**Product:** brushless digital servo for robot joints and large models

**Who needs it and why**
- Robot builders and modellers who have outgrown light servos. Theirs strip teeth, overheat under a held load or let water in.
- It must replace a standard-size servo with the fittings below, without changes to bracket, horn or receiver.

**Must fit**
- Body 40 × 20 mm, in a bracket opening of 40.5 × 20.5 mm with a slot for the lead at the output end.
- Tabs 54 mm over all, undersides 24 mm above the base. Holes 4.2 mm across on 47.5 × 10 mm, over M2.5 threads in the bracket.
- Output axis 10.7 mm from the lead end. 25-tooth horn spline, 5.94 mm outside, M3 horn screw.
- Three-wire 300 mm lead, servo socket of 2.54 mm pitch, pulses of 800 to 2200 µs.
- Two-cell lithium pack, 6.0 to 8.4 V.

**Targets**
- Stall torque 2.45 N·m at 8.4 V, from no more than 34 W.
- 60 degrees in 0.07 s (857 degrees a second), unloaded, at 8.4 V.
- At least 180 degrees of commanded travel. A runaway must not turn the horn right round.
- Holds 5.5 kg on a 25 mm arm without a time limit when bolted to an aluminium bracket.
- A jammed joint must not burn out the servo.
- Free play at the horn under 1 degree.
- Dust and splashes: IP54.
- No taller than 47 mm over the output. No more than 95 g with its lead.

**Business**
- 3,000 a year.
- Middle of the market: cost matters, but buyers pay for strength.
- We are a precision-parts firm with machining, sheet-metal, moulding and printing shops. Outside suppliers do casting, forging, sintering, heat treatment, plating and electronics.

# The design

## What 2.45 N·m asks of a 20 mm wide box

On a 25 mm horn, stall means 2.45 / 0.025 = 98 N at the horn. The held load is 5.5 × 9.81 × 0.025 = 1.35 N·m. The speed target is 857 degrees a second, or 143 rpm.

A 17 × 17 mm brushless motor fits the width. It gives 15 mN·m at 6.1 A and turns at 31,300 rpm unloaded. With four greased meshes at about 93% each, the train passes 75%.

- Torque needs a ratio of at least 2.45 / (0.015 × 0.75) = 218.
- Speed allows at most 31,300 / 143 = 219.

Tooth pairs of 9:47, 11:45, 10:32 and 10:32 give 218.8. That yields about 2.45 N·m and, before any drag in the train, 858 degrees a second.

## Fitting the train over the motor

| Choice | Taken | Alternative | Why it loses |
|---|---|---|---|
| Stages | four | three, the last still 3.2:1 | the other two need 8.3:1 each; a 9-tooth, module 0.3 pinion then drives a 22 mm wheel in a 17.8 mm room |
| Spindles | three in line, two of them shared | one more in line, 8.4 mm on | its centre would lie 0.9 mm from the end wall |
| Case | aluminium | moulded nylon | 12 W through a 1.4 mm wall round the motor drops about 60 K |
| Case | aluminium | steel | about 13 cm³ of metal would weigh 102 g, over the whole limit |
| Angle sensor | magnet and chip | potentiometer | its wiper wears where a joint dithers |

The motor stands at the end away from the output. Gears 1 and 3 turn separately on one centre pin. Gear 2 shares the motor's axis: it is a hat that covers a tower, and the tower holds its lower bush above the motor pinion. Wheel 1 reaches the motor pinion through a window in the tower.

## Teeth that carry 306 N

The output wheel has an 8 mm pitch radius, so its teeth carry 2.45 / 0.008 = 306 N. With a 4.3 mm face, module 0.5 and a form factor near 0.29, the root sees 306 / (4.3 × 0.5 × 0.29) = 490 MPa. Brass would yield, so the train is hardened 420 stainless steel, which yields near 1,400 MPa. Only the motor pinion is brass, because the knurled motor shaft has to bite into it.

Each compound gear is a wheel pressed onto the turned-down teeth of its pinion. A one-piece gear would leave the hob no run-out beside the larger wheel.

The centre pin is 2 mm. Taken as a bare beam between its bushes, it sees about 930 N·mm, and 930 / 0.785 mm³ is about 1,200 MPa. It therefore has to be a hardened pin, of 100Cr6 that yields above 1,700 MPa. The pinions sleeve it and share some of this.

## Holding the horn straight

The bearings sit 17.4 mm apart, one in the top cover and one in the middle case. The tooth force of 326 N (306 / cos 20°) and the horn's 98 N load the upper one worst when they pull the same way, and the lower one when they pull opposite ways:

- Upper, R188: about 340 N against a static rating of 440 N. Its 6.35 mm bore passes over the spline.
- Lower, MR115ZZ: about 160 N against 280 N.

The outer rings are pressed in and the journals slide, so the cover lifts off by hand. Round the M3 thread, the 5.3 mm spline root sees 93 MPa in torsion.

A dog under the output wheel, three teeth wide, meets a crescent on the middle case at 105 degrees either way. Contact is 1.92 × 1.35 = 2.6 mm² at a 6.8 mm radius, so stall presses 360 N on it, or 138 MPa. With the pulsing failed full on, that is 138 / 0.66 = 209 MPa; 6061-T6 yields at 276 MPa. The controller stops at 100 degrees.

## Getting the heat out

Holding 1.35 N·m takes 3.4 A. The hot winding, at 0.8 Ω × 1.3, makes 12 W. Heat paste fills the 0.1 mm gap round the motor, and the tabs lead the heat to the bracket. Six grooves, 0.3 mm deep, add 18% to the middle case's side area. That is a small help; the bracket does most of the cooling.

A thermistor lets the controller cut the current back from 110 °C in the winding. The controller also ends a stall after 2 s. At stall it pulses the motor at 0.66: 0.66 × 8.4 / 0.91 Ω = 6.1 A in the winding and 4.0 A from the pack.

## One board, no inner wiring

The board lies flat in the base, 35.9 × 17.2 × 1 mm. The motor's nine pins solder straight into it. The angle chip sits under a magnet hung from the output shaft. A soft pad, squeezed from 1.0 to 0.8 mm, leads the bridges' heat into the bottom cover.

The 22 AWG ribbon leaves through a rubber relief. Its 6.3 × 2.9 mm waist is squeezed into a 5.6 × 2.5 mm notch, which seals it and grips the wires.

## Keeping water out

A 0.6 mm cord lies in a 0.45 mm groove at each case joint. The four M2 case screws pass outside these rings. A 0.7 mm O-ring runs on the output journal in a 0.58 mm gap.

## Making 3,000 a year

| Pieces | Material | Process | What it asks of the shape |
|---|---|---|---|
| Three case parts | aluminium 6061-T6 | milled, anodised | seats open to one side and cut from one zero; rounded inner corners |
| Output gear | stainless steel 420 | turned, milled, hobbed, hardened, ground | a neck below the dog |
| Wheels 1 to 3 | stainless steel 420 | turned, broached, hobbed, hardened | a through hole with a countersink |
| Pinions 1 to 3 | stainless steel 420 | turned, hobbed, hardened | 1 and 3 reamed before hardening; 2 has ground journals |
| Motor pinion | brass C360 | turned, drilled, hobbed | open ends |
| Four bushes | brass C360 | turned, reamed | a flange as thrust face |
| Four eyelets | aluminium 6061-T6 | turned, anodised | one flange |
| Magnet holder | PA6 | injection moulded | 0.5 degree draft |
| Strain relief | NBR | transfer moulded | a side core for the lead |
| Thermal pad | silicone | die-cut | flat |
| Board | FR4 | etched, placed, reflowed | parts on top, bare below |

Die-cast case parts would need three tools, and the bearing and bush seats would still be milled. At this volume I mill the whole case. Motor, bearings, centre pin, shim, magnet, O-rings, screws and plugged lead are bought.

## Building and opening it

1. Press two bushes and the lower bearing into the middle case. Fit the motor from below and screw it to the deck.
2. Slide gear 1 sideways under the tower and drop in the centre pin.
3. Lower the output gear with its magnet, then gear 2, the shim and gear 3. Grease the train.
4. Lay the upper seal and fit the top cover with its bushes, O-ring and bearing.
5. From below, lay the lower seal, fit the wired board, solder the motor pins and close the bottom cover with its pad.
6. Tighten four M2 × 28 screws. The controller creeps to both stops and stores their middle as neutral.

With the four screws out, the top cover lifts off and every gear but the motor pinion can be changed without unsoldering.

## Check against the brief

| Target | Verdict |
|---|---|
| Bracket, horn and lead sizes | met: body 40 × 20 mm, tabs 54 mm, undersides at 24 mm, holes 4.2 mm on 47.5 × 10 mm, axis at 10.7 mm, lead 300 mm; but the buyer has to say whether the bracket's slot passes the 7 mm wide relief, and the horn's fit is to be tested: the spline's vee form has no public standard, so the first pieces are gauged with a bought horn |
| 2.45 N·m stall | to be tested; worked at 2.45 N·m, and only with the train greased and the winding cold |
| 34 W | to be tested; the motor takes 8.4 × 4.0 = 33.6 W and the electronics about 0.3 W, so there is almost no slack; if it draws more, the pulses must shorten and the torque falls |
| 6.0 to 8.4 V, 800 to 2200 µs | to be tested with the controller's firmware; at 6.0 V the stall torque falls to about 1.75 N·m |
| 60 degrees in 0.07 s | missed by a little; the motor's unloaded speed gives 858 degrees a second, with no slack for drag in the train and seal, so the horn turns slower than 857. A motor wound faster would cure it but draws more at stall, where the 34 W has almost no slack: will the buyer take a little less speed or a little more power? |
| 180 degrees, no runaway | travel met: 200 degrees; the stops hold stall torque, a full-speed hit is to be worked out and tested |
| 5.5 kg held | to be tested on a 150 × 150 × 3 mm bracket |
| Jam | to be tested; it depends on the controller's firmware, which isn't in the model's files |
| Free play under 1 degree | to be tested; the teeth give 0.22 degrees, gear 3's 0.04 mm of play on its pin and bushes about 0.4, and gear 2, the bearings and the seats add to it. The sum at the limits of size has to be worked out first; past 1 degree, pinion 3 needs a closer bore |
| IP54 | to be tested |
| 47 mm height | met: 42.6 mm |
| 95 g | not shown yet: specified at 88 g; the pieces add up to about 84 g and the wires to about 4 g more, both by rough densities and without the board's parts, which must be added, so the first ones are weighed |
| Cost | not costed; the price of each piece at 3,000 a year has to be worked out before release |

What stays open:

- The last two meshes run above their flank endurance at working torque. The case has no room for larger gears, so they are wearing parts. Their life has to be worked out, and the buyer asked whether he will replace them.
- In free air the servo holds only about 0.8 N·m steadily, an estimate still to be tested.
- The plug's contacts bear 3 A steadily, so the 4 A of a stall must stay short; their heat in repeated stalls has to be measured.
- There is no brake, so holding a load always draws current. If the pack fails or the controller cuts the current, the load drops and can crush a finger. A printed sheet in the box with every servo, which doesn't exist yet, must say so and call for a catch or a brake on every robot joint whose load could fall on a hand. Will the buyer fit one?

The model still has the motor that misses the speed target.

design.py (build123d, millimetres) builds the pieces and their assembly, and ends with product, the parts list, where each made piece names the folder of its shop programs. Its other words: bodies: what moves as one, the first standing still; joins: how the copies of a body hold; joints: a tree, each at 0 in the pose drawn; stops: copies that meet at the end of a range; couples: gears, screws, belts and cables; cables: drawn only; order: each copy with the way it comes from, and how far; show: about six seconds of the product at work; stands: false if it is held, hung or bolted down; mounted: what a wall, door or bench holds; hosted: borne by the machine named in part_of; part_of: the larger machine; yearly: how many are made in a year; spec: the ratings, loads, sizes and flows of such a product; drives: what moves each axis; tools: tool points with their payload; tolerances: datums, sizes and fits that matter, by piece.

FILE: design.py
"""Standard-size brushless digital servo: aluminium case in three parts, four-stage steel gear train."""
from collections import namedtuple
from math import acos, cos, degrees, pi, radians, sin, sqrt, tan

from build123d import *


# ---------------------------------------------------------------- case (every *_z is a height above the base)
case_length, case_width, case_corner = 40, 20, 1.5
lower_seam_z, upper_seam_z, roof_z, boss_z, spline_tip_z = 4.5, 24, 36.4, 38.4, 42.6
roof_chamfer, edge_break, lead_in = 0.7, 0.2, 0.3
blend = 0.4  # at the foot of the boss and the roots of the tabs
boss_d, boss_chamfer = 14, 0.4
dimple_d, dimple_depth, dimple_x, dimple_y = 1.6, 0.3, 17, 7.7
tab_length, tab_thickness, tab_corner = 54, 2.5, 2
mount_pitch_x, mount_pitch_y, mount_hole_d, mount_slot = 47.5, 10, 4.2, 2.8  # standard servo mount
fin_count, fin_pitch, first_fin_z, fin_gap = 6, 3, 7, 1.2  # grooves between the cooling fins
fin_depth = 0.3
scallop_x, scallop_y, scallop_r, scallop_depth = 19.5, 9.5, 4.3, 1.6  # room for the case screws' heads
screw_x, screw_y = 17.9, 7.9
case_screw_d, case_screw_pitch, case_screw_length, case_screw_hole = 2, 0.4, 28, 2.2
case_tap_depth, case_drill_depth = 6.4, 7.4

# ---------------------------------------------------------------- case joints: an octagonal spigot with a seal round it
spigot_x, spigot_y, spigot_cut, spigot_corner = 18.85, 8.85, 5.55, 5
spigot_play, rim_wall, rim_height = 0.03, 0.9, 1
seal_cord, seal_groove_width, seal_groove_depth = 0.6, 0.8, 0.45
floor_z = 0.8
ledge_end_x, lug_start_x, lead_gap = 5.5, 17.4, 8.4  # the lower spigot is also the board's ledge
peg_x, peg_y, peg_d, peg_height, peg_play = -0.7, 7.1, 1.5, 0.9, 0.1  # two pegs locate the board
peg_land, land_corner = 0.5, 1.3  # the ledge widens round each peg

# ---------------------------------------------------------------- gears: 9:47, 11:45, 10:32, 10:32 give 218.8 to 1
Gear = namedtuple("Gear", "module teeth shift backlash")
pressure_angle, shift, backlash = 20, 0.4, 0.02
motor_pinion, wheel_1 = Gear(0.3, 9, shift, 0), Gear(0.3, 47, -shift, 1.5 * backlash)  # the fast mesh runs freer
pinion_1, wheel_2 = Gear(0.3, 11, shift, 0), Gear(0.3, 45, -shift, backlash)
pinion_2, wheel_3 = Gear(0.4, 10, shift, 0), Gear(0.4, 32, -shift, backlash)
pinion_3, output_wheel = Gear(0.5, 10, shift, 0), Gear(0.5, 32, -shift, backlash)
output_x = -case_length / 2 + 10.7
centre_x = output_x + pinion_3.module * (pinion_3.teeth + output_wheel.teeth) / 2
motor_x = centre_x + pinion_2.module * (pinion_2.teeth + wheel_3.teeth) / 2
wheel_1_width, wheel_2_width, wheel_3_width, output_width = 1.2, 1.5, 2.45, 4.3
pinion_1_length, pinion_2_length, pinion_3_length, motor_pinion_length = 3.1, 4.45, 6.95, 2
seat_1_d, seat_2_d, seat_3_d = 3.7, 4.6, 5.7  # the pinions' teeth are turned down to carry the wheels
pilot_1_d, pilot_2_d, pilot_3_d = 2.9, 3.4, 4.3  # the wheels' holes before broaching
seat_press, seat_play, gear_chamfer = 0.02, 0.02, 0.1  # a wheel grips on its pinion's tips and is free on the flanks
hat_d, hat_bore, hat_height, crown = 9.4, 7.6, 6.1, 1.7  # gear 2 covers the tower
hat_press = 0.04  # the hat's teeth overhang its seat, so it grips harder, on ground tips
seat_2_length = 1.8  # pinion 2 stands out under the crown, so that it alone runs on the bush
# The bores of pinions 1 and 3 are reamed before hardening and not honed after it: the shop grinds no bore under 3
pin_d, centre_pin_length, gear_bore = 2, 14, 2.03
journal_d, journal_length = 1.98, 1.9  # pinion 2 is cut on its own spindle, which runs in the bushes
bush_d, bush_press, bush_length, flange_d, flange = 4, 0.03, 2, 5, 0.3  # pressed into H7 seats
bush_bore = 2.02  # pressing closes it to 2.01, a slip fit on the pin
shim_d, shim_thickness, shim_float, end_float = 3.5, 0.1, 0.05, 0.1

# ---------------------------------------------------------------- gear room
deck_z, deck_corner = 23.1, 4.2
gear_1_z = deck_z + flange
shim_z = gear_1_z + pinion_1_length + shim_float
gear_3_z = shim_z + shim_thickness
gear_3_top_z = gear_3_z + pinion_3_length
gear_ceiling_z = gear_3_top_z + end_float + flange
pinion_2_z = gear_3_top_z - pinion_2_length
wheel_2_z = pinion_2_z + seat_2_length - hat_height
tower_d, tower_z = 7, pinion_2_z - flange
window_r, window_height = 7.6, 2  # gear 1 reaches into the tower
bush_seat_depth = bush_length - flange
top_seat_depth = bush_seat_depth + end_float
centre_pin_z = deck_z - bush_seat_depth
rim_z = upper_seam_z + rim_height

# ---------------------------------------------------------------- output shaft
# Stalled on a 25 mm horn, the upper bearing carries 340 N and the lower 160; their static ratings are 440 and 280.
Bearing = namedtuple("Bearing", "bore outside width shoulder")
upper_bearing, lower_bearing = Bearing(6.35, 12.7, 3.175, 8.2), Bearing(5, 11, 4, 6.8)  # R188 and MR115ZZ
ball_d, race_play = 1.588, 0.03  # 1/16 inch balls in both
bearing_press, journal_play = 0.01, 0.01  # the outer rings are pressed in; the journals are g6 and slide in by hand
upper_seat_z, lower_bearing_z, lower_bore_d, lower_mouth_d = 37, 16, 9.5, 11.7
ring_relief_d, ring_relief = 11.4, 0.1  # the cover touches the outer ring only
upper_bearing_z, lower_mouth_z = upper_seat_z - upper_bearing.width, lower_bearing_z + lower_bearing.width + lead_in
upper_seat_d, lower_seat_d = upper_bearing.outside - bearing_press, lower_bearing.outside - bearing_press
upper_journal_d, lower_journal_d = upper_bearing.bore - journal_play, lower_bearing.bore - journal_play
shaft_end_z, hub_d, neck_d, shaft_float = 14.8, 7.2, 6, 0.1
output_wheel_z = gear_3_z
spline_teeth, spline_d, spline_root_d, spline_vee, spline_length = 25, 5.94, 5.3, 90, 3.7  # 25T servo horn spline
spline_chamfer, shaft_chamfer, hub_fillet = 0.5, 0.3, 0.5
horn_screw_d, horn_screw_pitch, horn_tap_depth, horn_drill_depth, horn_mouth_d = 3, 0.5, 6, 7.5, 4  # M3 horn screw
# In its gland the O-ring's bore is 6.1: it clears the spline and rides up a cone onto the journal.
oring_cord, gland_d, gland_z, lip_d, seal_lead_angle = 0.7, 7.5, 37.9, 6.5, 30
journal_end_z = boss_z - (upper_journal_d - spline_d) / 2 / tan(radians(seal_lead_angle))

# ---------------------------------------------------------------- end stops
# A solid dog under the output wheel meets the flat ends of a crescent on the middle case: 360 N on 2.6 mm2 at stall.
travel, commanded_travel = 210, 200  # the controller stays 5 degrees short of each stop, and brakes from full speed in 2
dog_r, dog_half_angle, dog_corner, dog_gap = 8.1, 14, 2.5, 0.15  # it is three teeth wide
dog_z, stop_z = rim_z + dog_gap, output_wheel_z - dog_gap
stop_angle = travel / 2 + dog_half_angle

# ---------------------------------------------------------------- angle sensor
magnet_d, magnet_height, magnet_z = 3, 2, 4.7
holder_d, holder_core_d, holder_wall, holder_draft = 4.6, 2.4, 1.2, 0.5
holder_hole_d, holder_hole_depth, holder_plug_length, glue_line = 3, 3.5, 3, 0.05
keyway_width, keyway_depth, key_height = 1.6, 1, 0.8  # a key clocks the holder to the dog

# ---------------------------------------------------------------- motor and board
motor_d, motor_length, motor_face_z = 17, 17, 20.9
motor_play = 0.2  # the boss centres the motor, and heat paste fills this gap
motor_boss_height, motor_shaft_d, motor_shaft_length, motor_tip_d = 1, 1.5, 4, 1  # the pinion sits on the stepped tip
motor_pinion_z = motor_face_z + motor_shaft_length - motor_pinion_length
rotor_d, rotor_length, knurl_rise = 7, 12, 0.07  # the tip's straight knurl is drawn plain
motor_screw_d, motor_screw_pitch, motor_screw_length, motor_screw_hole, motor_screw_y = 1.6, 0.35, 4, 1.7, 5.4
phase_pins = [(-1 + 4.5 * k, 5.2) for k in (-1, 0, 1)]  # from the motor's axis
sensor_pins = [(7.1, 1.27 * (k - 2.5)) for k in range(6)]  # Hall sensors and the winding's thermistor
phase_pin_d, sensor_pin_d, pin_hole_play, motor_pin_length = 0.8, 0.45, 0.3, 2.6
bay_end_x, bay_ceiling_z, bay_corner = 0, 15, 5.5  # the electronics bay
board_thickness, board_play, board_start_x = 1, 0.25, -17.3
# The pad is a soft gel (Shore 00 30) and lies under the bridges only, where the board is borne on three sides: it pushes with about 10 N.
pad_x, pad_length, pad_width, pad_thickness, pad_squeeze, pad_corner = 8, 15, 7.5, 1, 0.2, 1
board_z = floor_z + pad_thickness - pad_squeeze
ledge_z = board_z + board_thickness

# ---------------------------------------------------------------- lead
wire_d, wire_pad_x = 1.3, -15  # 22 AWG
lead_z = ledge_z + wire_d / 2
collar_length, collar_width, collar_height = 2, 7, 4.8
nose_length, nose_width, nose_height, relief_corner, relief_edge = 5, 6, 3.8, 0.4, 0.3
notch_width, notch_height, waist_width, waist_height, ribbon_web = 5.6, 2.5, 6.3, 2.9, 0.5
waist_length, keeper_length, keeper_width = 1.7, 0.8, 7.4
plug_length, plug_width, plug_height, plug_pitch, plug_key = 14, 7.9, 2.6, 2.54, 0.7  # JR servo plug
coil_x, coil_y, coil_r, coil_rise, lead_slant, tail_length = -96, -7.5, 13.5, 1.5, 15, 12  # spare lead
eyelet_flange_d, eyelet_flange, eyelet_bore, eyelet_play = 5.2, 0.4, 2.7, 0.05
mount_screw_d, mount_screw_pitch, mount_screw_length = 2.5, 0.45, 6  # 3.1 of it enters the robot's bracket

UP = (Align.CENTER, Align.CENTER, Align.MIN)
DOWN = (Align.CENTER, Align.CENTER, Align.MAX)
screw_places = [(sx * screw_x, sy * screw_y) for sx in (-1, 1) for sy in (-1, 1)]
mount_places = [(sx * mount_pitch_x / 2, sy * mount_pitch_y / 2) for sx in (-1, 1) for sy in (-1, 1)]
scallop_places = [(sx * scallop_x, sy * scallop_y) for sx in (-1, 1) for sy in (-1, 1)]
motor_screw_places = [(motor_x, sy * motor_screw_y) for sy in (-1, 1)]
dimple_places = [(sx * dimple_x, dimple_y) for sx in (-1, 1)]
peg_places = [(peg_x, sy * peg_y) for sy in (-1, 1)]
land_end_x, land_y = peg_x + peg_d / 2 + peg_land, peg_y - peg_d / 2 - peg_land
fin_heights = [first_fin_z + k * fin_pitch for k in range(fin_count)]


# ---------------------------------------------------------------- shared sketches
def level(z):
    return Plane.XY.offset(z)


def polar(r, angle):
    return r * cos(angle), r * sin(angle)


def footprint(grow=0):
    with BuildSketch() as sketch:
        RectangleRounded(case_length + 2 * grow, case_width + 2 * grow, case_corner + grow)
    return sketch.sketch


def octagon(grow=0):
    """The spigot's outline, grown all round."""
    with BuildSketch() as sketch:
        Rectangle(2 * (spigot_x + grow), 2 * (spigot_y + grow))
        chamfer(sketch.vertices(), spigot_cut + grow * (2 - sqrt(2)))
        fillet(sketch.vertices(), spigot_corner + grow)
    return sketch.sketch


def bay_outline():
    with BuildSketch() as sketch:
        add(octagon(-rim_wall))
        split(bisect_by=Plane.YZ.offset(bay_end_x), keep=Keep.BOTTOM)
        fillet(sketch.vertices().group_by(Axis.X)[-1], bay_corner)
    return sketch.sketch


def deck_outline():
    with BuildSketch() as sketch:
        add(octagon(-rim_wall))
        split(bisect_by=Plane.YZ.offset(output_x))
        fillet(sketch.vertices().group_by(Axis.X)[0], deck_corner)
    return sketch.sketch


def sector(r, start, end):
    """A slice of a disc about the origin, between two angles."""
    with BuildSketch() as sketch:
        with BuildLine():
            arc = CenterArc((0, 0), r, start, end - start)
            Polyline(arc @ 1, (0, 0), arc @ 0)
        make_face()
    return sketch.sketch


def tip_d(gear):
    return gear.module * (gear.teeth + 2 + 2 * gear.shift)


def root_d(gear):
    return tip_d(gear) - 4.5 * gear.module


def base_d(gear):
    return gear.module * gear.teeth * cos(radians(pressure_angle))


def half_tooth(gear, r):
    """Half the angle that an involute tooth fills at radius r, in radians."""
    pressure, roll = radians(pressure_angle), acos(min(base_d(gear) / 2 / r, 1))
    thickness = gear.module * (pi / 2 + 2 * gear.shift * tan(pressure)) - gear.backlash
    return thickness / (gear.module * gear.teeth) + tan(pressure) - pressure - tan(roll) + roll


def tooth_gaps(gear):
    """All the gaps of a gear, with rounded roots; a tooth stands on +X."""
    root, outside = root_d(gear) / 2, tip_d(gear) / 2 + 0.1 * gear.module
    start = max(base_d(gear) / 2, root + 0.3 * gear.module)
    radii = [start + (outside - start) * k / 4 for k in range(5)]
    left = [polar(r, pi / gear.teeth - half_tooth(gear, r)) for r in radii]
    right = [(x, -y) for x, y in left]
    with BuildSketch() as gap:
        with BuildLine():
            Spline(left)
            ThreePointArc(left[-1], (outside, 0), right[-1])
            Spline(right)
            ThreePointArc(right[0], (root, 0), left[0])
        make_face()
    with BuildSketch() as gaps:
        with PolarLocations(0, gear.teeth, start_angle=180 / gear.teeth):
            add(gap.sketch)
    return gaps.sketch


def seat_hole(pinion, seat_d, pilot_d, press=seat_press):
    """Corners of the broached hole that takes a pinion's turned-down teeth."""
    base, outer, middle = base_d(pinion) / 2, (seat_d - press) / 2, pi / pinion.teeth
    foot = (pilot_d / 2, middle - 0.7 * (middle - half_tooth(pinion, base)))  # clear of the rounded root
    flank = [foot] + [(r, half_tooth(pinion, r) + seat_play / 2 / r) for r in (base, (base + outer) / 2, outer)]
    tooth = [*((r, -a) for r, a in flank), (outer, 0), *reversed(flank)]
    return [polar(r, a + 2 * pi * k / pinion.teeth) for k in range(pinion.teeth) for r, a in tooth]


def seat_mouth_d(seat_d):
    """The countersink that leads a pinion into its wheel."""
    return seat_d + 2 * gear_chamfer


def lead_in_cone(d, size, way):
    """Cuts the chamfer at the mouth of a bore that runs up (way 1) or down (-1) from the current place."""
    radii = (d / 2 + size, d / 2)[::way]
    Cone(*radii, size, align=UP if way > 0 else DOWN, mode=Mode.SUBTRACT)


def widest_opening(face):
    return face.inner_wires().sort_by(SortBy.LENGTH)[-1].edges()


def half_section(points):
    """A turned outline (radius, height), ready to revolve about Z."""
    with BuildSketch(Plane.XZ) as sketch:
        Polygon(*points, align=None)
    return sketch.sketch


# ---------------------------------------------------------------- case
def make_top_cover():
    with BuildPart() as cover:
        # The body, blended into a foot that the tabs grow from
        with BuildSketch(level(upper_seam_z)):
            add(footprint(1.5 * blend))
        extrude(amount=tab_thickness)
        with BuildSketch(level(tab_top_z)):
            add(footprint())
        extrude(amount=roof_z - tab_top_z)
        fillet(widest_opening(cover.faces().filter_by(Plane.XY).sort_by(Axis.Z)[1]), blend)
        Box(tab_length, case_width, roof_z, align=UP, mode=Mode.INTERSECT)
        chamfer(cover.edges().group_by(Axis.Z)[-1], roof_chamfer)
        with Locations((output_x, 0, roof_z)):
            Cylinder(boss_d / 2, boss_z - roof_z, align=UP)
        fillet(widest_opening(cover.faces().filter_by(Plane.XY).sort_by(Axis.Z)[-2]), blend)
        chamfer(cover.edges().group_by(Axis.Z)[-1], boss_chamfer)
        with Locations(*[(x, y, roof_z) for x, y in dimple_places]):
            Cylinder(dimple_d / 2, dimple_depth, align=DOWN, mode=Mode.SUBTRACT)
        # Mounting tabs, their holes open to the ends
        with BuildPart() as tabs:
            with BuildSketch(level(upper_seam_z)):
                RectangleRounded(tab_length, case_width, tab_corner)
            extrude(amount=tab_thickness)
            chamfer(tabs.edges().group_by(Axis.Z)[-1], edge_break)
        with BuildSketch(level(upper_seam_z)):
            with Locations(*mount_places):
                Circle(mount_hole_d / 2)
            with GridLocations(tab_length, mount_pitch_y, 2, 2):
                Rectangle(tab_length - mount_pitch_x, mount_slot)
        extrude(amount=tab_thickness, mode=Mode.SUBTRACT)
        # Gear room, with a lead-in for the spigot
        with BuildSketch(level(upper_seam_z)):
            add(octagon(spigot_play))
        extrude(amount=gear_ceiling_z - upper_seam_z, mode=Mode.SUBTRACT)
        chamfer(widest_opening(cover.faces().sort_by(Axis.Z)[0]), edge_break)
        with Locations((centre_x, 0, gear_ceiling_z), (motor_x, 0, gear_ceiling_z)):
            Cylinder(bush_d / 2, top_seat_depth, align=UP, mode=Mode.SUBTRACT)
            lead_in_cone(bush_d, edge_break, 1)
        # Bearing seat, O-ring gland and lip
        with Locations((output_x, 0, gear_ceiling_z)):
            Cylinder(upper_seat_d / 2, upper_seat_z - gear_ceiling_z, align=UP, mode=Mode.SUBTRACT)
            Cylinder(ring_relief_d / 2, upper_seat_z + ring_relief - gear_ceiling_z, align=UP, mode=Mode.SUBTRACT)
            Cylinder(gland_d / 2, gland_z - gear_ceiling_z, align=UP, mode=Mode.SUBTRACT)
            Cylinder(lip_d / 2, boss_z - gear_ceiling_z, align=UP, mode=Mode.SUBTRACT)
            lead_in_cone(upper_seat_d, lead_in, 1)
        # Tapped holes for the case screws
        with Locations(*[(x, y, upper_seam_z) for x, y in screw_places]):
            Cylinder(case_screw_d / 2, case_tap_depth, align=UP, mode=Mode.SUBTRACT)
            Cylinder((case_screw_d - case_screw_pitch) / 2, case_drill_depth, align=UP, mode=Mode.SUBTRACT)
    return cover.part


def make_middle_case():
    with BuildPart() as case:
        with BuildSketch(level(lower_seam_z)):
            add(footprint())
        extrude(amount=upper_seam_z - lower_seam_z)
        # Cooling fins
        with BuildSketch(*[level(z - fin_gap / 2) for z in fin_heights]):
            add(footprint(1))
            add(footprint(-fin_depth), mode=Mode.SUBTRACT)
        extrude(amount=fin_gap, mode=Mode.SUBTRACT)
        # Upper spigot; its lead-in runs on up the crescent that stops the output
        with BuildSketch(level(upper_seam_z)):
            add(octagon())
        extrude(amount=stop_z - upper_seam_z)
        chamfer(case.edges().group_by(Axis.Z)[-1], stop_z - rim_z + edge_break)
        with BuildSketch(Plane((output_x, 0, rim_z))):
            add(sector(case_length, -stop_angle, stop_angle))
        extrude(amount=stop_z - rim_z, mode=Mode.SUBTRACT)
        # Sunk gear deck and the tower over the motor pinion
        with BuildSketch(level(deck_z)):
            add(deck_outline())
        extrude(amount=rim_z - deck_z, mode=Mode.SUBTRACT)
        with Locations((motor_x, 0, deck_z)):
            Cylinder(tower_d / 2, tower_z - deck_z, align=UP)
        with Locations((centre_x, 0, deck_z)):
            Cylinder(window_r, window_height, align=UP, mode=Mode.SUBTRACT)
            Cylinder(bush_d / 2, bush_seat_depth, align=DOWN, mode=Mode.SUBTRACT)
        with Locations((centre_x, 0, deck_z), (motor_x, 0, tower_z)):
            lead_in_cone(bush_d, edge_break, -1)
        # Lower spigot: a ledge round the bay, open for the lead, and a lug behind the motor
        with BuildSketch(level(ledge_z)):
            add(octagon())
        extrude(amount=lower_seam_z - ledge_z)
        chamfer(case.edges().group_by(Axis.Z)[0], edge_break)
        with BuildSketch(level(ledge_z)):
            with Locations((land_end_x, 0)):
                RectangleRounded(lug_start_x - land_end_x, 2 * (spigot_y - rim_wall), land_corner, align=(Align.MIN, Align.CENTER))
            with Locations((ledge_end_x, 0)):
                Rectangle(lug_start_x - ledge_end_x, case_width, align=(Align.MIN, Align.CENTER))
            Rectangle(2 * (bay_corner - bay_end_x), 2 * land_y)
            with Locations((-spigot_x, 0)):
                Rectangle(lead_gap, lead_gap)
        extrude(amount=lower_seam_z - ledge_z, mode=Mode.SUBTRACT)
        with Locations(*[(x, y, ledge_z) for x, y in peg_places]):
            Cylinder(peg_d / 2, peg_height, align=DOWN)
        chamfer(case.edges().group_by(Axis.Z)[0], lead_in)
        # Seal grooves
        with BuildSketch(level(lower_seam_z), level(upper_seam_z - seal_groove_depth)):
            add(octagon(seal_groove_width))
            add(octagon(), mode=Mode.SUBTRACT)
        extrude(amount=seal_groove_depth, mode=Mode.SUBTRACT)
        # Electronics bay and motor pocket
        with BuildSketch(level(ledge_z)):
            add(bay_outline())
        extrude(amount=bay_ceiling_z - ledge_z, mode=Mode.SUBTRACT)
        with Locations((motor_x, 0, ledge_z)):
            Cylinder((motor_d + motor_play) / 2, motor_face_z - ledge_z, align=UP, mode=Mode.SUBTRACT)
            Cylinder(bush_d / 2, tower_z - ledge_z, align=UP, mode=Mode.SUBTRACT)
        # Lower bearing seat
        with Locations((output_x, 0, lower_mouth_z)):
            Cylinder(lower_mouth_d / 2, stop_z - lower_mouth_z, align=UP, mode=Mode.SUBTRACT)
            Cylinder(lower_seat_d / 2, lower_mouth_z - lower_bearing_z, align=DOWN, mode=Mode.SUBTRACT)
            Cylinder(lower_bore_d / 2, lower_mouth_z - bay_ceiling_z, align=DOWN, mode=Mode.SUBTRACT)
            lead_in_cone(lower_seat_d, lead_in, -1)
        # Screw holes
        with Locations(*[(x, y, deck_z) for x, y in motor_screw_places]):
            Cylinder(motor_screw_hole / 2, deck_z - motor_face_z, align=DOWN, mode=Mode.SUBTRACT)
        with Locations(*[(x, y, lower_seam_z) for x, y in screw_places]):
            Cylinder(case_screw_hole / 2, upper_seam_z - lower_seam_z, align=UP, mode=Mode.SUBTRACT)
    return case.part


def make_bottom_cover():
    with BuildPart() as cover:
        with BuildSketch():
            add(footprint())
        extrude(amount=lower_seam_z)
        chamfer(cover.edges().group_by(Axis.Z)[0], edge_break)
        with BuildSketch(level(floor_z)):
            add(octagon(spigot_play))
        extrude(amount=lower_seam_z - floor_z, mode=Mode.SUBTRACT)
        chamfer(widest_opening(cover.faces().sort_by(Axis.Z)[-1]), edge_break)
        with Locations(*scallop_places):
            Cylinder(scallop_r, scallop_depth, align=UP, mode=Mode.SUBTRACT)
        with Locations(*screw_places):
            Cylinder(case_screw_hole / 2, lower_seam_z, align=UP, mode=Mode.SUBTRACT)
        # Notch for the strain relief
        with Locations((-spigot_x, 0, lower_seam_z)):
            Box(notch_width, notch_width, notch_height, align=DOWN, mode=Mode.SUBTRACT)
    return cover.part


def ribbon_section():
    with BuildSketch() as sketch:
        with GridLocations(wire_d, 0, 3, 1):
            Circle(wire_d / 2)
        Rectangle(2 * wire_d, ribbon_web)
    return sketch.sketch


def make_strain_relief():
    """Along X, from the case's outer face; the notch squeezes the waist, which then seals and grips the ribbon."""
    with BuildPart() as relief:
        with BuildSketch(Plane.YZ):
            RectangleRounded(nose_width, nose_height, relief_corner)
        extrude(amount=-collar_length - nose_length)
        fillet(relief.edges().group_by(Axis.X)[0], relief_edge)
        with BuildSketch(Plane.YZ):
            RectangleRounded(collar_width, collar_height, relief_corner)
        extrude(amount=-collar_length)
        fillet(relief.faces().filter_by(Plane.YZ).sort_by(Axis.X)[1].outer_wire().edges(), relief_edge)
        with BuildSketch(Plane.YZ):
            Rectangle(waist_width, waist_height)
        extrude(amount=waist_length)
        with BuildSketch(Plane.YZ.offset(waist_length)):
            Rectangle(keeper_width, waist_height)
        extrude(amount=keeper_length)
        with BuildSketch(Plane.YZ):
            add(ribbon_section())
        extrude(amount=collar_length + nose_length, both=True, mode=Mode.SUBTRACT)
    return relief.part


# ---------------------------------------------------------------- gear train
def output_outline():
    """The output gear as turned, (radius, height above the base), from the lower end up."""
    lower, upper, tip, spline_r = lower_journal_d / 2, upper_journal_d / 2, tip_d(output_wheel) / 2, spline_d / 2
    lower_shoulder, upper_shoulder = lower_bearing_z + lower_bearing.width, upper_bearing_z - shaft_float
    wheel_top, c, g = output_wheel_z + output_width, shaft_chamfer, gear_chamfer
    return [(lower - c, shaft_end_z), (lower, shaft_end_z + c), (lower, lower_shoulder), (neck_d / 2, lower_shoulder),
            (neck_d / 2, dog_z), (dog_r, dog_z), (dog_r, output_wheel_z),
            (tip - g, output_wheel_z), (tip, output_wheel_z + g), (tip, wheel_top - g), (tip - g, wheel_top),
            (hub_d / 2, wheel_top), (hub_d / 2, upper_shoulder), (upper, upper_shoulder), (upper, journal_end_z), (spline_r, boss_z),
            (spline_r, spline_tip_z - spline_chamfer), (spline_r - spline_chamfer, spline_tip_z)]


hub_corners = [(hub_d / 2, output_wheel_z + output_width), (neck_d / 2, dog_z)]


def dog_outline():
    """The dog points along +X at neutral."""
    with BuildSketch() as sketch:
        Circle(hub_d / 2)
        add(sector(dog_r, -dog_half_angle, dog_half_angle))
        fillet([v for v in sketch.vertices() if 0 < v.X < hub_d / 2 and abs(v.Y) > 0.1], dog_corner)
    return sketch.sketch


def spline_groove():
    """One vee of the spline, on +X; it runs out just above the boss."""
    root, depth = spline_root_d / 2, (spline_d - spline_root_d) / 2 + gear_chamfer
    half_width, full_z = depth * tan(radians(spline_vee / 2)), spline_tip_z - spline_length
    with BuildPart() as groove:
        with BuildSketch(level(boss_z)):
            Polygon((root, 0), (root + depth, -half_width), (root + depth, half_width), align=None)
        extrude(amount=spline_tip_z - boss_z)
        split(bisect_by=Plane((root, 0, full_z), z_dir=(full_z - boss_z, 0, depth)))
    return groove.part


def make_output_gear():
    groove = spline_groove()
    with BuildPart() as gear:
        revolve(half_section([(0, shaft_end_z), *output_outline(), (0, spline_tip_z)]), Axis.Z)
        fillet([e for e in gear.edges().filter_by(GeomType.CIRCLE)
                if any(abs(e.radius - r) + abs(e.arc_center.Z - z) < 0.001 for r, z in hub_corners)], hub_fillet)
        with BuildSketch(level(dog_z)):
            Circle(tip_d(output_wheel) / 2)
            add(dog_outline(), mode=Mode.SUBTRACT)
        extrude(amount=output_wheel_z - dog_z, mode=Mode.SUBTRACT)
        extrude(level(dog_z) * tooth_gaps(output_wheel), output_wheel_z + output_width - dog_z, dir=(0, 0, 1), mode=Mode.SUBTRACT)
        with PolarLocations(0, spline_teeth):
            add(groove, mode=Mode.SUBTRACT)
        with Locations((0, 0, spline_tip_z)):
            CounterSinkHole(horn_screw_d / 2, horn_mouth_d / 2, horn_tap_depth, counter_sink_angle=90)
            Hole((horn_screw_d - horn_screw_pitch) / 2, horn_drill_depth)
        with Locations((0, 0, shaft_end_z)):
            Cylinder(holder_hole_d / 2, holder_hole_depth, align=UP, mode=Mode.SUBTRACT)
            Box(lower_journal_d, keyway_width, keyway_depth, align=(Align.MIN, Align.CENTER, Align.MIN), mode=Mode.SUBTRACT)
    return gear.part


def pinion_outline(gear, length, seat_d=None, seat_length=0):
    """A pinion as turned, from its seat end up."""
    tip, c = tip_d(gear) / 2, gear_chamfer
    seat = [(seat_d / 2 - lead_in, 0), (seat_d / 2, lead_in), (seat_d / 2, seat_length), (tip, seat_length)] if seat_d else [(tip, 0)]
    return [*seat, (tip, length - c), (tip - c, length)]


def pinion_2_outline():
    """With a journal at each end."""
    r, c, top = journal_d / 2, lead_in, pinion_2_length + journal_length
    return [(r - c, -journal_length), (r, c - journal_length), (r, 0), *pinion_outline(pinion_2, pinion_2_length, seat_2_d, seat_2_length),
            (r, pinion_2_length), (r, top - c), (r - c, top)]


def pinion(gear, length, section):
    with BuildPart() as part:
        revolve(half_section(section), Axis.Z)
        extrude(tooth_gaps(gear), length, dir=(0, 0, 1), mode=Mode.SUBTRACT)
    return part.part


def bored_pinion(gear, length, bore, seat_d=None, seat_length=0):
    """The bore has a lead-in at each end."""
    r, c = bore / 2, gear_chamfer
    return pinion(gear, length, [(r, c), (r + c, 0), *pinion_outline(gear, length, seat_d, seat_length), (r + c, length), (r, length - c)])


def make_motor_pinion():
    return bored_pinion(motor_pinion, motor_pinion_length, motor_tip_d)


def make_pinion_1():
    return bored_pinion(pinion_1, pinion_1_length, gear_bore, seat_1_d, wheel_1_width)


def make_pinion_2():
    return pinion(pinion_2, pinion_2_length, [(0, -journal_length), *pinion_2_outline(), (0, pinion_2_length + journal_length)])


def make_pinion_3():
    return bored_pinion(pinion_3, pinion_3_length, gear_bore, seat_3_d, wheel_3_width)


def flat_wheel(gear, width, pinion, seat_d, pilot_d):
    with BuildPart() as wheel:
        Cylinder(tip_d(gear) / 2, width, align=UP)
        chamfer(wheel.edges().filter_by(GeomType.CIRCLE), gear_chamfer)
        with Locations((0, 0, width)):
            CounterSinkHole(pilot_d / 2, seat_mouth_d(seat_d) / 2, counter_sink_angle=90)
        with BuildSketch():
            add(tooth_gaps(gear))
            Polygon(*seat_hole(pinion, seat_d, pilot_d), align=None)
        extrude(amount=width, mode=Mode.SUBTRACT)
    return wheel.part


def make_wheel_1():
    return flat_wheel(wheel_1, wheel_1_width, pinion_1, seat_1_d, pilot_1_d)


def make_wheel_3():
    return flat_wheel(wheel_3, wheel_3_width, pinion_3, seat_3_d, pilot_3_d)


def make_wheel_2():
    with BuildPart() as wheel:
        Cylinder(tip_d(wheel_2) / 2, wheel_2_width, align=UP)
        Cylinder(hat_d / 2, hat_height, align=UP)
        chamfer(wheel.edges().group_by(Axis.Z)[-1], edge_break)
        Cylinder(hat_bore / 2, hat_height - crown, align=UP, mode=Mode.SUBTRACT)
        with Locations((0, 0, hat_height)):
            CounterSinkHole(pilot_2_d / 2, seat_mouth_d(seat_2_d) / 2, counter_sink_angle=90)
        with BuildSketch():
            add(tooth_gaps(wheel_2))
            Polygon(*seat_hole(pinion_2, seat_2_d, pilot_2_d, hat_press), align=None)
        extrude(amount=hat_height, mode=Mode.SUBTRACT)
    return wheel.part


def bush_outline():
    """From the flange's face, which the gear runs on, to the end that is pressed in."""
    body = (bush_d + bush_press) / 2
    return [(flange_d / 2, 0), (flange_d / 2, flange), (body, flange), (body, bush_length - edge_break), (body - edge_break, bush_length)]


def make_pin_bush():
    r = bush_bore / 2
    with BuildPart() as bush:
        revolve(half_section([(r, edge_break), (r + edge_break, 0), *bush_outline(), (r, bush_length)]), Axis.Z)
    return bush.part


def make_magnet_holder():
    """From the magnet's pocket up to the plug in the output shaft; it passes the lower bearing, so the output gear lifts out with it."""
    shoulder, slope = shaft_end_z - magnet_z, tan(radians(holder_draft))
    stem, core, pocket, plug = holder_d / 2, holder_core_d / 2, magnet_d / 2 + glue_line, holder_hole_d / 2 - glue_line
    end, core_end = shoulder + holder_plug_length, shoulder - holder_wall
    with BuildPart() as holder:
        revolve(half_section([
            (pocket + edge_break, 0), (stem, 0), (stem - slope * shoulder, shoulder), (plug, shoulder), (plug, end - lead_in), (plug - lead_in, end),
            (0, end), (0, core_end), (core - slope * (core_end - magnet_height), core_end), (core, magnet_height),
            (pocket, magnet_height), (pocket, edge_break)]), Axis.Z)
        with Locations((0, 0, shoulder)):
            Box(stem - lead_in, keyway_width - 2 * glue_line, key_height, align=(Align.MIN, Align.CENTER, Align.MIN))
    return holder.part


def eyelet_outline():
    """From the flange's top down to the shank's end; the tab's top is z = 0."""
    shank, end = (mount_hole_d - eyelet_play) / 2, end_float - tab_thickness
    return [(eyelet_flange_d / 2, eyelet_flange), (eyelet_flange_d / 2, 0), (shank, 0), (shank, end + edge_break), (shank - edge_break, end)]


def make_eyelet():
    (_, top), *_, (_, end) = outline = eyelet_outline()
    with BuildPart() as eyelet:
        revolve(half_section([(eyelet_bore / 2, top), *outline, (eyelet_bore / 2, end)]), Axis.Z)
    return eyelet.part


# ---------------------------------------------------------------- electronics
def board_outline():
    with BuildSketch() as sketch:
        add(octagon(-board_play))
        split(bisect_by=Plane.YZ.offset(board_start_x))
    return sketch.sketch


def make_control_board():
    with BuildPart() as board:
        extrude(board_outline(), board_thickness, dir=(0, 0, 1))
        for pins, d in ((phase_pins, phase_pin_d), (sensor_pins, sensor_pin_d)):
            with Locations(*[(motor_x + x, y) for x, y in pins]):
                Hole((d + pin_hole_play) / 2)
        with Locations(*peg_places):
            Hole((peg_d + peg_play) / 2)
    return board.part


def make_thermal_pad():
    with BuildPart() as pad:
        with BuildSketch():
            RectangleRounded(pad_length, pad_width, pad_corner)
        extrude(amount=pad_thickness)
    return pad.part


# ---------------------------------------------------------------- bought parts
motor_thread_depth, rotor_gap = 2.6, 0.05


def make_motor_stator():
    """Its mounting face is z = 0; the boss centres it in the tower's bore."""
    with BuildPart() as stator:
        Cylinder(motor_d / 2, motor_length, align=DOWN)
        chamfer(stator.edges().filter_by(GeomType.CIRCLE), 2 * edge_break)
        Cylinder(bush_d / 2, motor_boss_height, align=UP)
        chamfer(stator.edges().group_by(Axis.Z)[-1], edge_break)
        Hole(motor_shaft_d / 2 + rotor_gap, motor_length - 1)
        with Locations((0, 0, -motor_length / 2)):
            Cylinder(rotor_d / 2 + 4 * rotor_gap, rotor_length + 2 * rotor_gap, mode=Mode.SUBTRACT)
        with Locations((0, motor_screw_y), (0, -motor_screw_y)):
            Hole(motor_screw_d / 2, motor_thread_depth)
        for pins, d in ((phase_pins, phase_pin_d), (sensor_pins, sensor_pin_d)):
            with Locations(*[(x, y, -motor_length) for x, y in pins]):
                Cylinder(d / 2, motor_pin_length, align=DOWN)
    return stator.part


def make_motor_rotor():
    with BuildPart() as rotor:
        with Locations((0, 0, motor_pinion_z - motor_face_z)):
            Cylinder(motor_shaft_d / 2, motor_pinion_z - motor_face_z + motor_length - 1.2, align=DOWN)
            Cylinder((motor_tip_d + knurl_rise) / 2, motor_pinion_length, align=UP)
        chamfer(rotor.edges().group_by(Axis.Z)[-1], edge_break)
        with Locations((0, 0, -motor_length / 2)):
            Cylinder(rotor_d / 2, rotor_length)
    return rotor.part


def ring(bore, outside, width, corner=0):
    with BuildPart() as part:
        Cylinder(outside / 2, width, align=UP)
        Hole(bore / 2)
        if corner:
            chamfer(part.edges().filter_by(GeomType.CIRCLE), corner)
    return part.part


def make_inner_ring(bearing):
    with BuildPart() as part:
        add(ring(bearing.bore, bearing.shoulder, bearing.width, 0.1))
        with Locations((0, 0, bearing.width / 2)):
            Torus((bearing.bore + bearing.outside) / 4, ball_d / 2 + race_play, mode=Mode.SUBTRACT)
    return part.part


def make_outer_ring(bearing):
    """With its row of balls, which runs in the inner ring's race, and their cage or shields, which lie below the ring's faces."""
    inside, land, outside, recess = bearing.shoulder / 2 + race_play, bearing.outside / 2 - 0.45, bearing.outside / 2, 0.1
    lower = [(inside, recess), (land, recess), (land, 0), (outside - recess, 0), (outside, recess)]
    with BuildPart() as part:
        revolve(half_section(lower + [(r, bearing.width - z) for r, z in reversed(lower)]), Axis.Z)
        with Locations((0, 0, bearing.width / 2)):
            Torus((bearing.bore + bearing.outside) / 4, ball_d / 2)
    return part.part


def make_centre_pin():
    with BuildPart() as pin:
        Cylinder(pin_d / 2, centre_pin_length, align=UP)
        chamfer(pin.edges().filter_by(GeomType.CIRCLE), edge_break)
    return pin.part


def make_thrust_shim():
    return ring(pin_d + 0.1, shim_d, shim_thickness)


def make_magnet():
    with BuildPart() as magnet:
        Cylinder(magnet_d / 2, magnet_height, align=UP)
        chamfer(magnet.edges().filter_by(GeomType.CIRCLE), edge_break)
    return magnet.part


def make_shaft_oring():
    """As it lies, squeezed between journal and gland."""
    with BuildPart() as oring:
        Torus((upper_journal_d + gland_d) / 4, oring_cord / 2)
    return oring.part


def make_case_seal():
    """A thin O-ring, as it lies round the spigot."""
    with BuildPart() as seal:
        with BuildSketch(Plane.YZ):
            with Locations((spigot_y + seal_groove_width / 2, 0)):
                Circle(seal_cord / 2)
        sweep(path=octagon(seal_groove_width / 2).face().outer_wire())
    return seal.part


def socket_screw(d, length, head_d, head_height, key):
    with BuildPart() as screw:
        Cylinder(head_d / 2, head_height, align=UP)
        fillet(screw.edges().group_by(Axis.Z)[-1], d / 8)
        Cylinder(d / 2, length, align=DOWN)
        chamfer(screw.edges().group_by(Axis.Z)[0], d / 8)
        with BuildSketch(level(head_height)):
            RegularPolygon(key / 2, 6, major_radius=False)
        extrude(amount=-0.55 * head_height, mode=Mode.SUBTRACT)
    return screw.part


def make_case_screw():
    return socket_screw(case_screw_d, case_screw_length, 3.8, 1.55, 1.5)


def make_mounting_screw():
    return socket_screw(mount_screw_d, mount_screw_length, 4.5, 1.85, 2)


def make_motor_screw():
    head_d, head_height = 3.2, 1.3
    with BuildPart() as screw:
        Cylinder(head_d / 2, head_height, align=UP)
        fillet(screw.edges().group_by(Axis.Z)[-1], head_height / 2)
        Cylinder(motor_screw_d / 2, motor_screw_length, align=DOWN)
        chamfer(screw.edges().group_by(Axis.Z)[0], edge_break)
        with BuildSketch(level(head_height)):
            Rectangle(1.7, 0.4)
            Rectangle(0.4, 1.7)
        extrude(amount=-0.8, mode=Mode.SUBTRACT)
    return screw.part


def make_plug():
    """The wires enter at x = 0; two bevels key it."""
    with BuildPart() as plug:
        Box(plug_length, plug_width, plug_height, align=(Align.MIN, Align.CENTER, Align.MIN))
        chamfer(plug.edges().filter_by(Axis.X).group_by(Axis.Z)[0], plug_key)
        with BuildSketch(Plane.YZ.offset(plug_length)):
            with Locations(*[(k * plug_pitch, plug_height / 2) for k in (-1, 0, 1)]):
                Rectangle(1, 1)
        extrude(amount=-plug_length / 2, mode=Mode.SUBTRACT)
        with Locations(*[(0.6 * plug_length, k * plug_pitch, plug_height) for k in (-1, 0, 1)]):
            Box(3, 1.5, 0.4, align=DOWN, mode=Mode.SUBTRACT)
    return plug.part


# ---------------------------------------------------------------- places
def meshing(gear, angle, other, way):
    """The angle at which other, lying in direction way from gear, has its teeth in gear's gaps."""
    return (way + 180 + 180 / other.teeth - (angle - way) * gear.teeth / other.teeth) % 360


gear_3_angle = meshing(output_wheel, 0, pinion_3, 0)
gear_2_angle = meshing(wheel_3, gear_3_angle, pinion_2, 0)
gear_1_angle = meshing(wheel_2, gear_2_angle, pinion_1, 180)
rotor_angle = meshing(wheel_1, gear_1_angle, motor_pinion, 0)
tab_top_z = upper_seam_z + tab_thickness
seal_sink = seal_groove_depth - seal_cord / 2
plug_x, plug_y = coil_x + tail_length, coil_y + coil_r


def wire_path(side):
    """One wire of the 300 mm ribbon: from its pad through the strain relief, round the coil of spare lead, to the plug."""
    def point(x, y, z, heading, pitch=wire_d):
        dx, dy = polar(1, radians(heading))
        return ["case", [x - side * pitch * dy, y + side * pitch * dx, z], [dx, dy, 0]]

    nose_x = -case_length / 2 - collar_length - nose_length
    path = [point(wire_pad_x, 0, lead_z, 180), point(-case_length / 2, 0, lead_z, 180), point(nose_x - 1, 0, lead_z, 180)]
    for quarter in range(11):
        heading = 180 + lead_slant * (1 - quarter / 10) - 90 * quarter
        dx, dy = polar(coil_r, radians(heading + 90))
        path.append(point(coil_x + dx, coil_y + dy, wire_d / 2 + coil_rise * quarter / 4, heading))
    return path + [point(plug_x, plug_y, plug_height / 2, 0, plug_pitch)]

if __name__ == "__main__":
    bush, case_seal, eyelet = make_pin_bush(), make_case_seal(), make_eyelet()
    case_screw, motor_screw, mounting_screw = make_case_screw(), make_motor_screw(), make_mounting_screw()
    assembly = Compound(children=[
        Location((0, 0, 0)) * make_middle_case(),  # Middle case-1
        Location((0, 0, 0)) * make_top_cover(),  # Top cover-1
        Location((0, 0, 0)) * make_bottom_cover(),  # Bottom cover-1
        Location((centre_x, 0, deck_z + flange), (180, 0, 0)) * bush,  # Pin bush-1
        Location((centre_x, 0, gear_ceiling_z - flange)) * bush,  # Pin bush-2
        Location((motor_x, 0, gear_ceiling_z - flange)) * bush,  # Pin bush-3
        Location((motor_x, 0, tower_z + flange), (180, 0, 0)) * bush,  # Pin bush-4
        Location((centre_x, 0, centre_pin_z)) * make_centre_pin(),  # Centre pin-1
        Location((motor_x, 0, motor_face_z)) * make_motor_stator(),  # Motor stator-1
        Location((motor_x, 0, motor_face_z), rotor_angle) * make_motor_rotor(),  # Motor rotor-1
        Location((motor_x, 0, motor_pinion_z), rotor_angle) * make_motor_pinion(),  # Motor pinion-1
        *[Location((x, y, deck_z)) * motor_screw for x, y in motor_screw_places],  # Motor screw
        Location((centre_x, 0, gear_1_z), gear_1_angle) * make_wheel_1(),  # Wheel 1-1
        Location((centre_x, 0, gear_1_z), gear_1_angle) * make_pinion_1(),  # Pinion 1-1
        Location((motor_x, 0, wheel_2_z), gear_2_angle) * make_wheel_2(),  # Wheel 2-1
        Location((motor_x, 0, pinion_2_z), gear_2_angle) * make_pinion_2(),  # Pinion 2-1
        Location((centre_x, 0, shim_z)) * make_thrust_shim(),  # Thrust shim-1
        Location((centre_x, 0, gear_3_top_z), (180, 0, -gear_3_angle)) * make_pinion_3(),  # Pinion 3-1
        Location((centre_x, 0, gear_3_top_z), (180, 0, -gear_3_angle)) * make_wheel_3(),  # Wheel 3-1
        Location((output_x, 0, 0)) * make_output_gear(),  # Output gear-1
        Location((output_x, 0, lower_bearing_z)) * make_inner_ring(lower_bearing),  # Lower bearing inner ring-1
        Location((output_x, 0, lower_bearing_z)) * make_outer_ring(lower_bearing),  # Lower bearing outer ring-1
        Location((output_x, 0, upper_bearing_z)) * make_inner_ring(upper_bearing),  # Upper bearing inner ring-1
        Location((output_x, 0, upper_bearing_z)) * make_outer_ring(upper_bearing),  # Upper bearing outer ring-1
        Location((output_x, 0, (upper_seat_z + ring_relief + gland_z) / 2)) * make_shaft_oring(),  # Shaft O-ring-1
        Location((output_x, 0, magnet_z)) * make_magnet_holder(),  # Magnet holder-1
        Location((output_x, 0, magnet_z)) * make_magnet(),  # Magnet-1
        Location((0, 0, board_z)) * make_control_board(),  # Control board-1
        Location((pad_x, 0, floor_z)) * make_thermal_pad(),  # Thermal pad-1
        Location((0, 0, upper_seam_z - seal_sink)) * case_seal,  # Case seal-1
        Location((0, 0, lower_seam_z + seal_sink)) * case_seal,  # Case seal-2
        Location((-case_length / 2, 0, lead_z)) * make_strain_relief(),  # Strain relief-1
        Location((plug_x, plug_y, 0)) * make_plug(),  # Plug-1
        *[Location((x, y, scallop_depth), (180, 0, 0)) * case_screw for x, y in screw_places],  # Case screw
        *[Location((x, y, tab_top_z)) * eyelet for x, y in mount_places],  # Eyelet
        *[Location((x, y, tab_top_z + eyelet_flange)) * mounting_screw for x, y in mount_places],  # Mounting screw
    ])


def copies(name, count):
    return [f"{name}-{k + 1}" for k in range(count)]


def spindle(name, x, z):
    return {"name": name, "type": "hinge", "on": "case", "moves": name, "at": [x, 0, z], "axis": [0, 0, 1]}


def from_above(*names, travel=20):
    return {"put": list(names), "from": [0, 0, 1], "travel": travel}


def from_below(*names, travel=20):
    return {"put": list(names), "from": [0, 0, -1], "travel": travel}


gear_steel = {"material": "stainless steel 420", "finish": "stainless steel"}
motor = ("brushless motor 17 x 17 with Hall sensors and winding thermistor, 8.4 V, 0.8 ohm, 31300 rpm, 15 mN m at 6.1 A, "
         f"knurled shaft {motor_tip_d + knurl_rise:g} over the crests")
lower_unit, upper_unit = "ball bearing MR115ZZ 5 x 11 x 4, play MC5", "ball bearing R188 open 6.35 x 12.7 x 3.175, play MC5"
swing = commanded_travel / 2

product = {
    "name": "Brushless digital servo",
    "yearly": 3000,
    "part_of": "robot joint",
    "stands": False, "mounted": copies("Mounting screw", 4),  # in use it is bolted by its tabs to the robot's bracket
    "pieces": {
        "Top cover": {"folder": "top_cover", "material": "aluminium 6061-T6", "finish": "#1c1c1e anodised aluminium",
                      "threads": [{"male": False, "d": case_screw_d, "pitch": case_screw_pitch, "from": [x, y, upper_seam_z], "to": [x, y, upper_seam_z + case_tap_depth]} for x, y in screw_places]},
        "Middle case": {"folder": "middle_case", "material": "aluminium 6061-T6", "finish": "#b8161c anodised aluminium"},
        "Bottom cover": {"folder": "bottom_cover", "material": "aluminium 6061-T6", "finish": "#1c1c1e anodised aluminium"},
        "Output gear": {"folder": "output_gear", **gear_steel},
        "Wheel 1": {"folder": "wheel_1", **gear_steel},
        "Wheel 2": {"folder": "wheel_2", **gear_steel},
        "Wheel 3": {"folder": "wheel_3", **gear_steel},
        "Pinion 1": {"folder": "pinion_1", **gear_steel},
        "Pinion 2": {"folder": "pinion_2", **gear_steel},
        "Pinion 3": {"folder": "pinion_3", **gear_steel},
        "Motor pinion": {"folder": "motor_pinion", "material": "brass C360", "finish": "brass"},
        "Pin bush": {"folder": "pin_bush", "material": "brass C360", "finish": "brass"},
        "Eyelet": {"folder": "eyelet", "material": "aluminium 6061-T6", "finish": "#1c1c1e anodised aluminium"},
        "Magnet holder": {"folder": "magnet_holder", "material": "PA6", "finish": "white plastic"},
        "Control board": {"folder": "control_board", "material": "FR4", "finish": "green plastic"},
        "Thermal pad": {"folder": "thermal_pad", "material": "silicone", "finish": "#7f9fc4 rubber"},
        "Strain relief": {"folder": "strain_relief", "material": "rubber NBR", "finish": "black rubber"},
        "Motor stator": {"bought": motor, "material": "steel", "finish": "steel", "grams": 15.5,
                         "threads": [{"male": False, "d": motor_screw_d, "pitch": motor_screw_pitch, "from": [0, y, 0], "to": [0, y, -motor_thread_depth]} for _, y in motor_screw_places]},
        "Motor rotor": {"bought": motor, "material": "steel", "finish": "steel", "grams": 3.6},
        "Lower bearing inner ring": {"bought": lower_unit, "material": "bearing steel 100Cr6", "finish": "steel", "grams": 0.45},
        "Lower bearing outer ring": {"bought": lower_unit, "material": "bearing steel 100Cr6", "finish": "steel", "grams": 1.05},
        "Upper bearing inner ring": {"bought": upper_unit, "material": "bearing steel 100Cr6", "finish": "steel", "grams": 0.45},
        "Upper bearing outer ring": {"bought": upper_unit, "material": "bearing steel 100Cr6", "finish": "steel", "grams": 1.15},
        "Centre pin": {"bought": "pin 2 x 14, hardened and ground to h6", "material": "bearing steel 100Cr6", "finish": "steel", "grams": 0.34},
        "Thrust shim": {"bought": "shim washer 2 x 3.5 x 0.1", "material": "stainless spring steel 301", "finish": "stainless steel", "grams": 0.005},
        "Magnet": {"bought": "magnet 3 x 2, NdFeB N35SH for 150 C, magnetised across its diameter", "material": "NdFeB", "finish": "chrome", "grams": 0.11},
        "Shaft O-ring": {"bought": "O-ring 6.5 x 0.7 NBR", "material": "rubber NBR", "finish": "black rubber", "grams": 0.01},
        "Case seal": {"bought": "O-ring 30 x 0.6 NBR", "material": "rubber NBR", "finish": "black rubber", "grams": 0.04},
        "Case screw": {"bought": "low-head socket screw M2 x 28, stainless A2, with locking patch", "material": "stainless steel 304", "finish": "stainless steel", "grams": 0.7,
                       "threads": [{"male": True, "d": case_screw_d, "pitch": case_screw_pitch, "from": [0, 0, 0], "to": [0, 0, -case_screw_length]}]},
        "Motor screw": {"bought": "ISO7045 M1.6x4", "finish": "stainless steel"},  # set with thread locker
        "Mounting screw": {"bought": "low-head socket screw M2.5 x 6, stainless A2, with locking patch", "material": "stainless steel 304", "finish": "stainless steel", "grams": 0.4, "hosted": True,
                           "threads": [{"male": True, "d": mount_screw_d, "pitch": mount_screw_pitch, "from": [0, 0, 0], "to": [0, 0, -mount_screw_length]}]},
        "Plug": {"bought": "JR servo plug, 3 gold-plated crimp sockets at 2.54 mm, on 300 mm of 22 AWG ribbon", "material": "PA6", "finish": "black plastic", "grams": 0.5},
    },
    "tolerances": {
        "Pin bush": {"features": [{"at": [(bush_d + bush_press) / 2, 0, bush_length / 2], "size": "h7"}]},
        "Top cover": {"features": [{"at": [x, 0, gear_ceiling_z + top_seat_depth / 2], "size": "H7"} for x in (centre_x, motor_x)]},
    },
    "bodies": {
        "case": ["Middle case-1"],
        "output": ["Output gear-1", "Magnet holder-1", "Magnet-1", "Lower bearing inner ring-1", "Upper bearing inner ring-1"],
        "gear 3": ["Pinion 3-1", "Wheel 3-1"],
        "gear 2": ["Pinion 2-1", "Wheel 2-1"],
        "gear 1": ["Pinion 1-1", "Wheel 1-1"],
        "rotor": ["Motor rotor-1", "Motor pinion-1"],
    },
    # The centre pin is a slip fit in its bushes, and so is the output gear in its bearings. The glue is epoxy for 150 C.
    "joins": [
        ["Pin bush-1", "Middle case-1", "press"], ["Pin bush-4", "Middle case-1", "press"],
        ["Pin bush-2", "Top cover-1", "press"], ["Pin bush-3", "Top cover-1", "press"],
        ["Motor pinion-1", "Motor rotor-1", "press"], ["Wheel 1-1", "Pinion 1-1", "press"],
        ["Wheel 2-1", "Pinion 2-1", "press"], ["Wheel 3-1", "Pinion 3-1", "press"],
        ["Magnet holder-1", "Output gear-1", "glue"], ["Magnet-1", "Magnet holder-1", "glue"],
        ["Lower bearing outer ring-1", "Middle case-1", "press"], ["Upper bearing outer ring-1", "Top cover-1", "press"],
        ["Motor stator-1", "Control board-1", "solder"],
        ["Thermal pad-1", "Bottom cover-1", "glue"],  # by its own adhesive side
    ],
    "joints": [
        {**spindle("output", output_x, output_wheel_z), "range": [-travel / 2, travel / 2]},
        spindle("gear 3", centre_x, gear_3_top_z - wheel_3_width), spindle("gear 2", motor_x, pinion_2_z + seat_2_length),
        spindle("gear 1", centre_x, gear_1_z + wheel_1_width), spindle("rotor", motor_x, motor_face_z),
    ],
    "stops": [{"joint": "output", "at": end, "between": ["Output gear-1", "Middle case-1"]} for end in (-travel / 2, travel / 2)],
    "couples": [
        {"follows": "gear 3", "drive": "output", "ratio": -output_wheel.teeth / pinion_3.teeth, "between": ["Pinion 3-1", "Output gear-1"]},
        {"follows": "gear 2", "drive": "gear 3", "ratio": -wheel_3.teeth / pinion_2.teeth, "between": ["Pinion 2-1", "Wheel 3-1"]},
        {"follows": "gear 1", "drive": "gear 2", "ratio": -wheel_2.teeth / pinion_1.teeth, "between": ["Pinion 1-1", "Wheel 2-1"]},
        {"follows": "rotor", "drive": "gear 1", "ratio": -wheel_1.teeth / motor_pinion.teeth, "between": ["Motor pinion-1", "Wheel 1-1"]},
    ],
    # 15 mN m x 218.8 x 0.75 = 2.45 N m at stall, with the train greased; 31300 rpm / 218.8 = 858 degrees a second.
    # rated takes 3.4 A and makes 12 W in the hot winding. It holds steadily with the tabs bolted to metal (a 150 x 150 x 3 aluminium
    # bracket or more: case 60 C, winding 100 C, in air of 25 C). In free air it holds for about 3 minutes, and 0.8 N m steadily.
    "drives": [{"joint": "output", "by": ["Motor stator-1", "Motor rotor-1"], "rated": 1.35, "peak": 2.45, "speed": 857, "brake": False}],
    "tools": [{"on": "Output gear-1", "at": [output_x, 0, spline_tip_z], "payload_kg": 5.5}],  # it hangs on a 25 mm horn, which isn't fitted here
    # Rails: VBAT, 6.0 to 8.4 V and 4 A at stall, from the outside pack by the red wire (J1.2), back by the brown one (J1.1); D2 clamps its surges.
    #        +3V3, 30 mA, from regulator U2, for the controller U1, the angle chip U3, the current amplifier U4 and the motor's sensors.
    # Motor: half-bridges Q1 to Q6, through its three phase pins in J2, back through the shunt R1. The push-pull drivers U5 to U7 switch
    #        both gates of each leg, at 20 kHz with 0.3 us of dead time; all six are off while U1 starts or is reset.
    #        The loop has 0.91 ohm (winding 0.8; lead, plug, bridge and shunt 0.11), and at standstill U1 pulses it at 0.66 at most:
    #        8.4 V: 6.1 A in the winding, 4.0 A from the pack, 2.45 N m. 6.0 V: 4.4 A, 2.9 A, 1.75 N m.
    #        The plug's contacts bear 3 A steadily; the rated load, with the winding hot, draws 1.6 A at 8.4 V and 2.3 A at 6.0 V, and U1 ends a stall after 2 s.
    # Hall sensors and the winding's thermistor: six pins in J3, to U1, which cuts the current back from 110 C in the winding.
    # Angle chip U3: under the magnet, to U1 by SSI. U1's firmware is no part of these files
    # Command: the orange wire (J1.3), through a series resistor and a clamp diode to U1.
    # It has no brake, fan, fuse or stop button: the outside supply is fused, and a stop cuts it.
    "cables": [{"d": wire_d, "finish": finish, "through": wire_path(side)}
               for side, finish in ((-1, "#3a2018 plastic"), (0, "#c81818 plastic"), (1, "#f07818 plastic"))],
    "order": [
        {"put": ["Middle case-1"]},
        from_above("Pin bush-1", "Pin bush-4"),
        from_above("Lower bearing outer ring-1", "Lower bearing inner ring-1"),
        {"group": "motor", "steps": [{"put": ["Motor stator-1", "Motor rotor-1"]}, from_above("Motor pinion-1")]},
        from_below("@motor", travel=30),  # its can is coated with heat paste
        from_above(*copies("Motor screw", 2)),
        {"group": "gear 1", "steps": [{"put": ["Wheel 1-1"]}, from_above("Pinion 1-1")]},
        {"put": ["@gear 1"], "path": [[0, 0, 0.2], [-2.6, 0, 0], [0, 0, 20]]},
        from_above("Centre pin-1"),
        # The magnet is glued in a jig whose field turns its north pole to the key.
        {"group": "output", "steps": [{"put": ["Output gear-1"]}, from_below("Magnet holder-1"), from_below("Magnet-1")]},
        from_above("@output", travel=35),
        {"group": "gear 2", "steps": [{"put": ["Wheel 2-1"]}, from_above("Pinion 2-1")]},
        from_above("@gear 2"),
        from_above("Thrust shim-1"),
        {"group": "gear 3", "steps": [{"put": ["Pinion 3-1"]}, from_above("Wheel 3-1")]},
        from_above("@gear 3"),  # teeth, bores, journals, upper bearing and O-ring take lithium EP grease with MoS2, NLGI 2
        from_above("Case seal-1"),
        {"group": "cover", "steps": [{"put": ["Top cover-1"]}, from_below("Pin bush-2", "Pin bush-3", "Shaft O-ring-1"),
                                     from_below("Upper bearing outer ring-1", "Upper bearing inner ring-1")]},
        from_above("@cover", travel=25),
        from_below("Case seal-2"),
        # The lead is threaded through the relief and soldered to the board, and then both go in.
        {"group": "wired board", "steps": [{"put": ["Control board-1"]}, {"put": ["Strain relief-1", "Plug-1"], "from": [-1, 0, 0], "travel": 20}]},
        from_below("@wired board"),  # then the motor's pins are soldered from below
        {"group": "bottom", "steps": [{"put": ["Bottom cover-1"]}, from_above("Thermal pad-1")]},
        from_below("@bottom"),
        from_below(*copies("Case screw", 4), travel=35),  # then, on a command by the lead, U1 creeps to both stops and stores their middle as neutral
        from_above(*copies("Eyelet", 4)),
        from_above(*copies("Mounting screw", 4)),
    ],
    "show": [
        {"move": {"output": swing}, "seconds": 1.2}, {"move": {"output": -swing}, "seconds": 2},
        {"move": {"output": 60}, "seconds": 1.2}, {"move": {"output": -30}, "seconds": 0.9}, {"move": {"output": 0}, "seconds": 0.7},
    ],
    "spec": {"size": [None, case_width, spline_tip_z], "grams": 88, "volts": 8.4, "watts": 34, "ip": 54, "loads": [{"joint": "output", "newton_metres": 2.45}]},
}
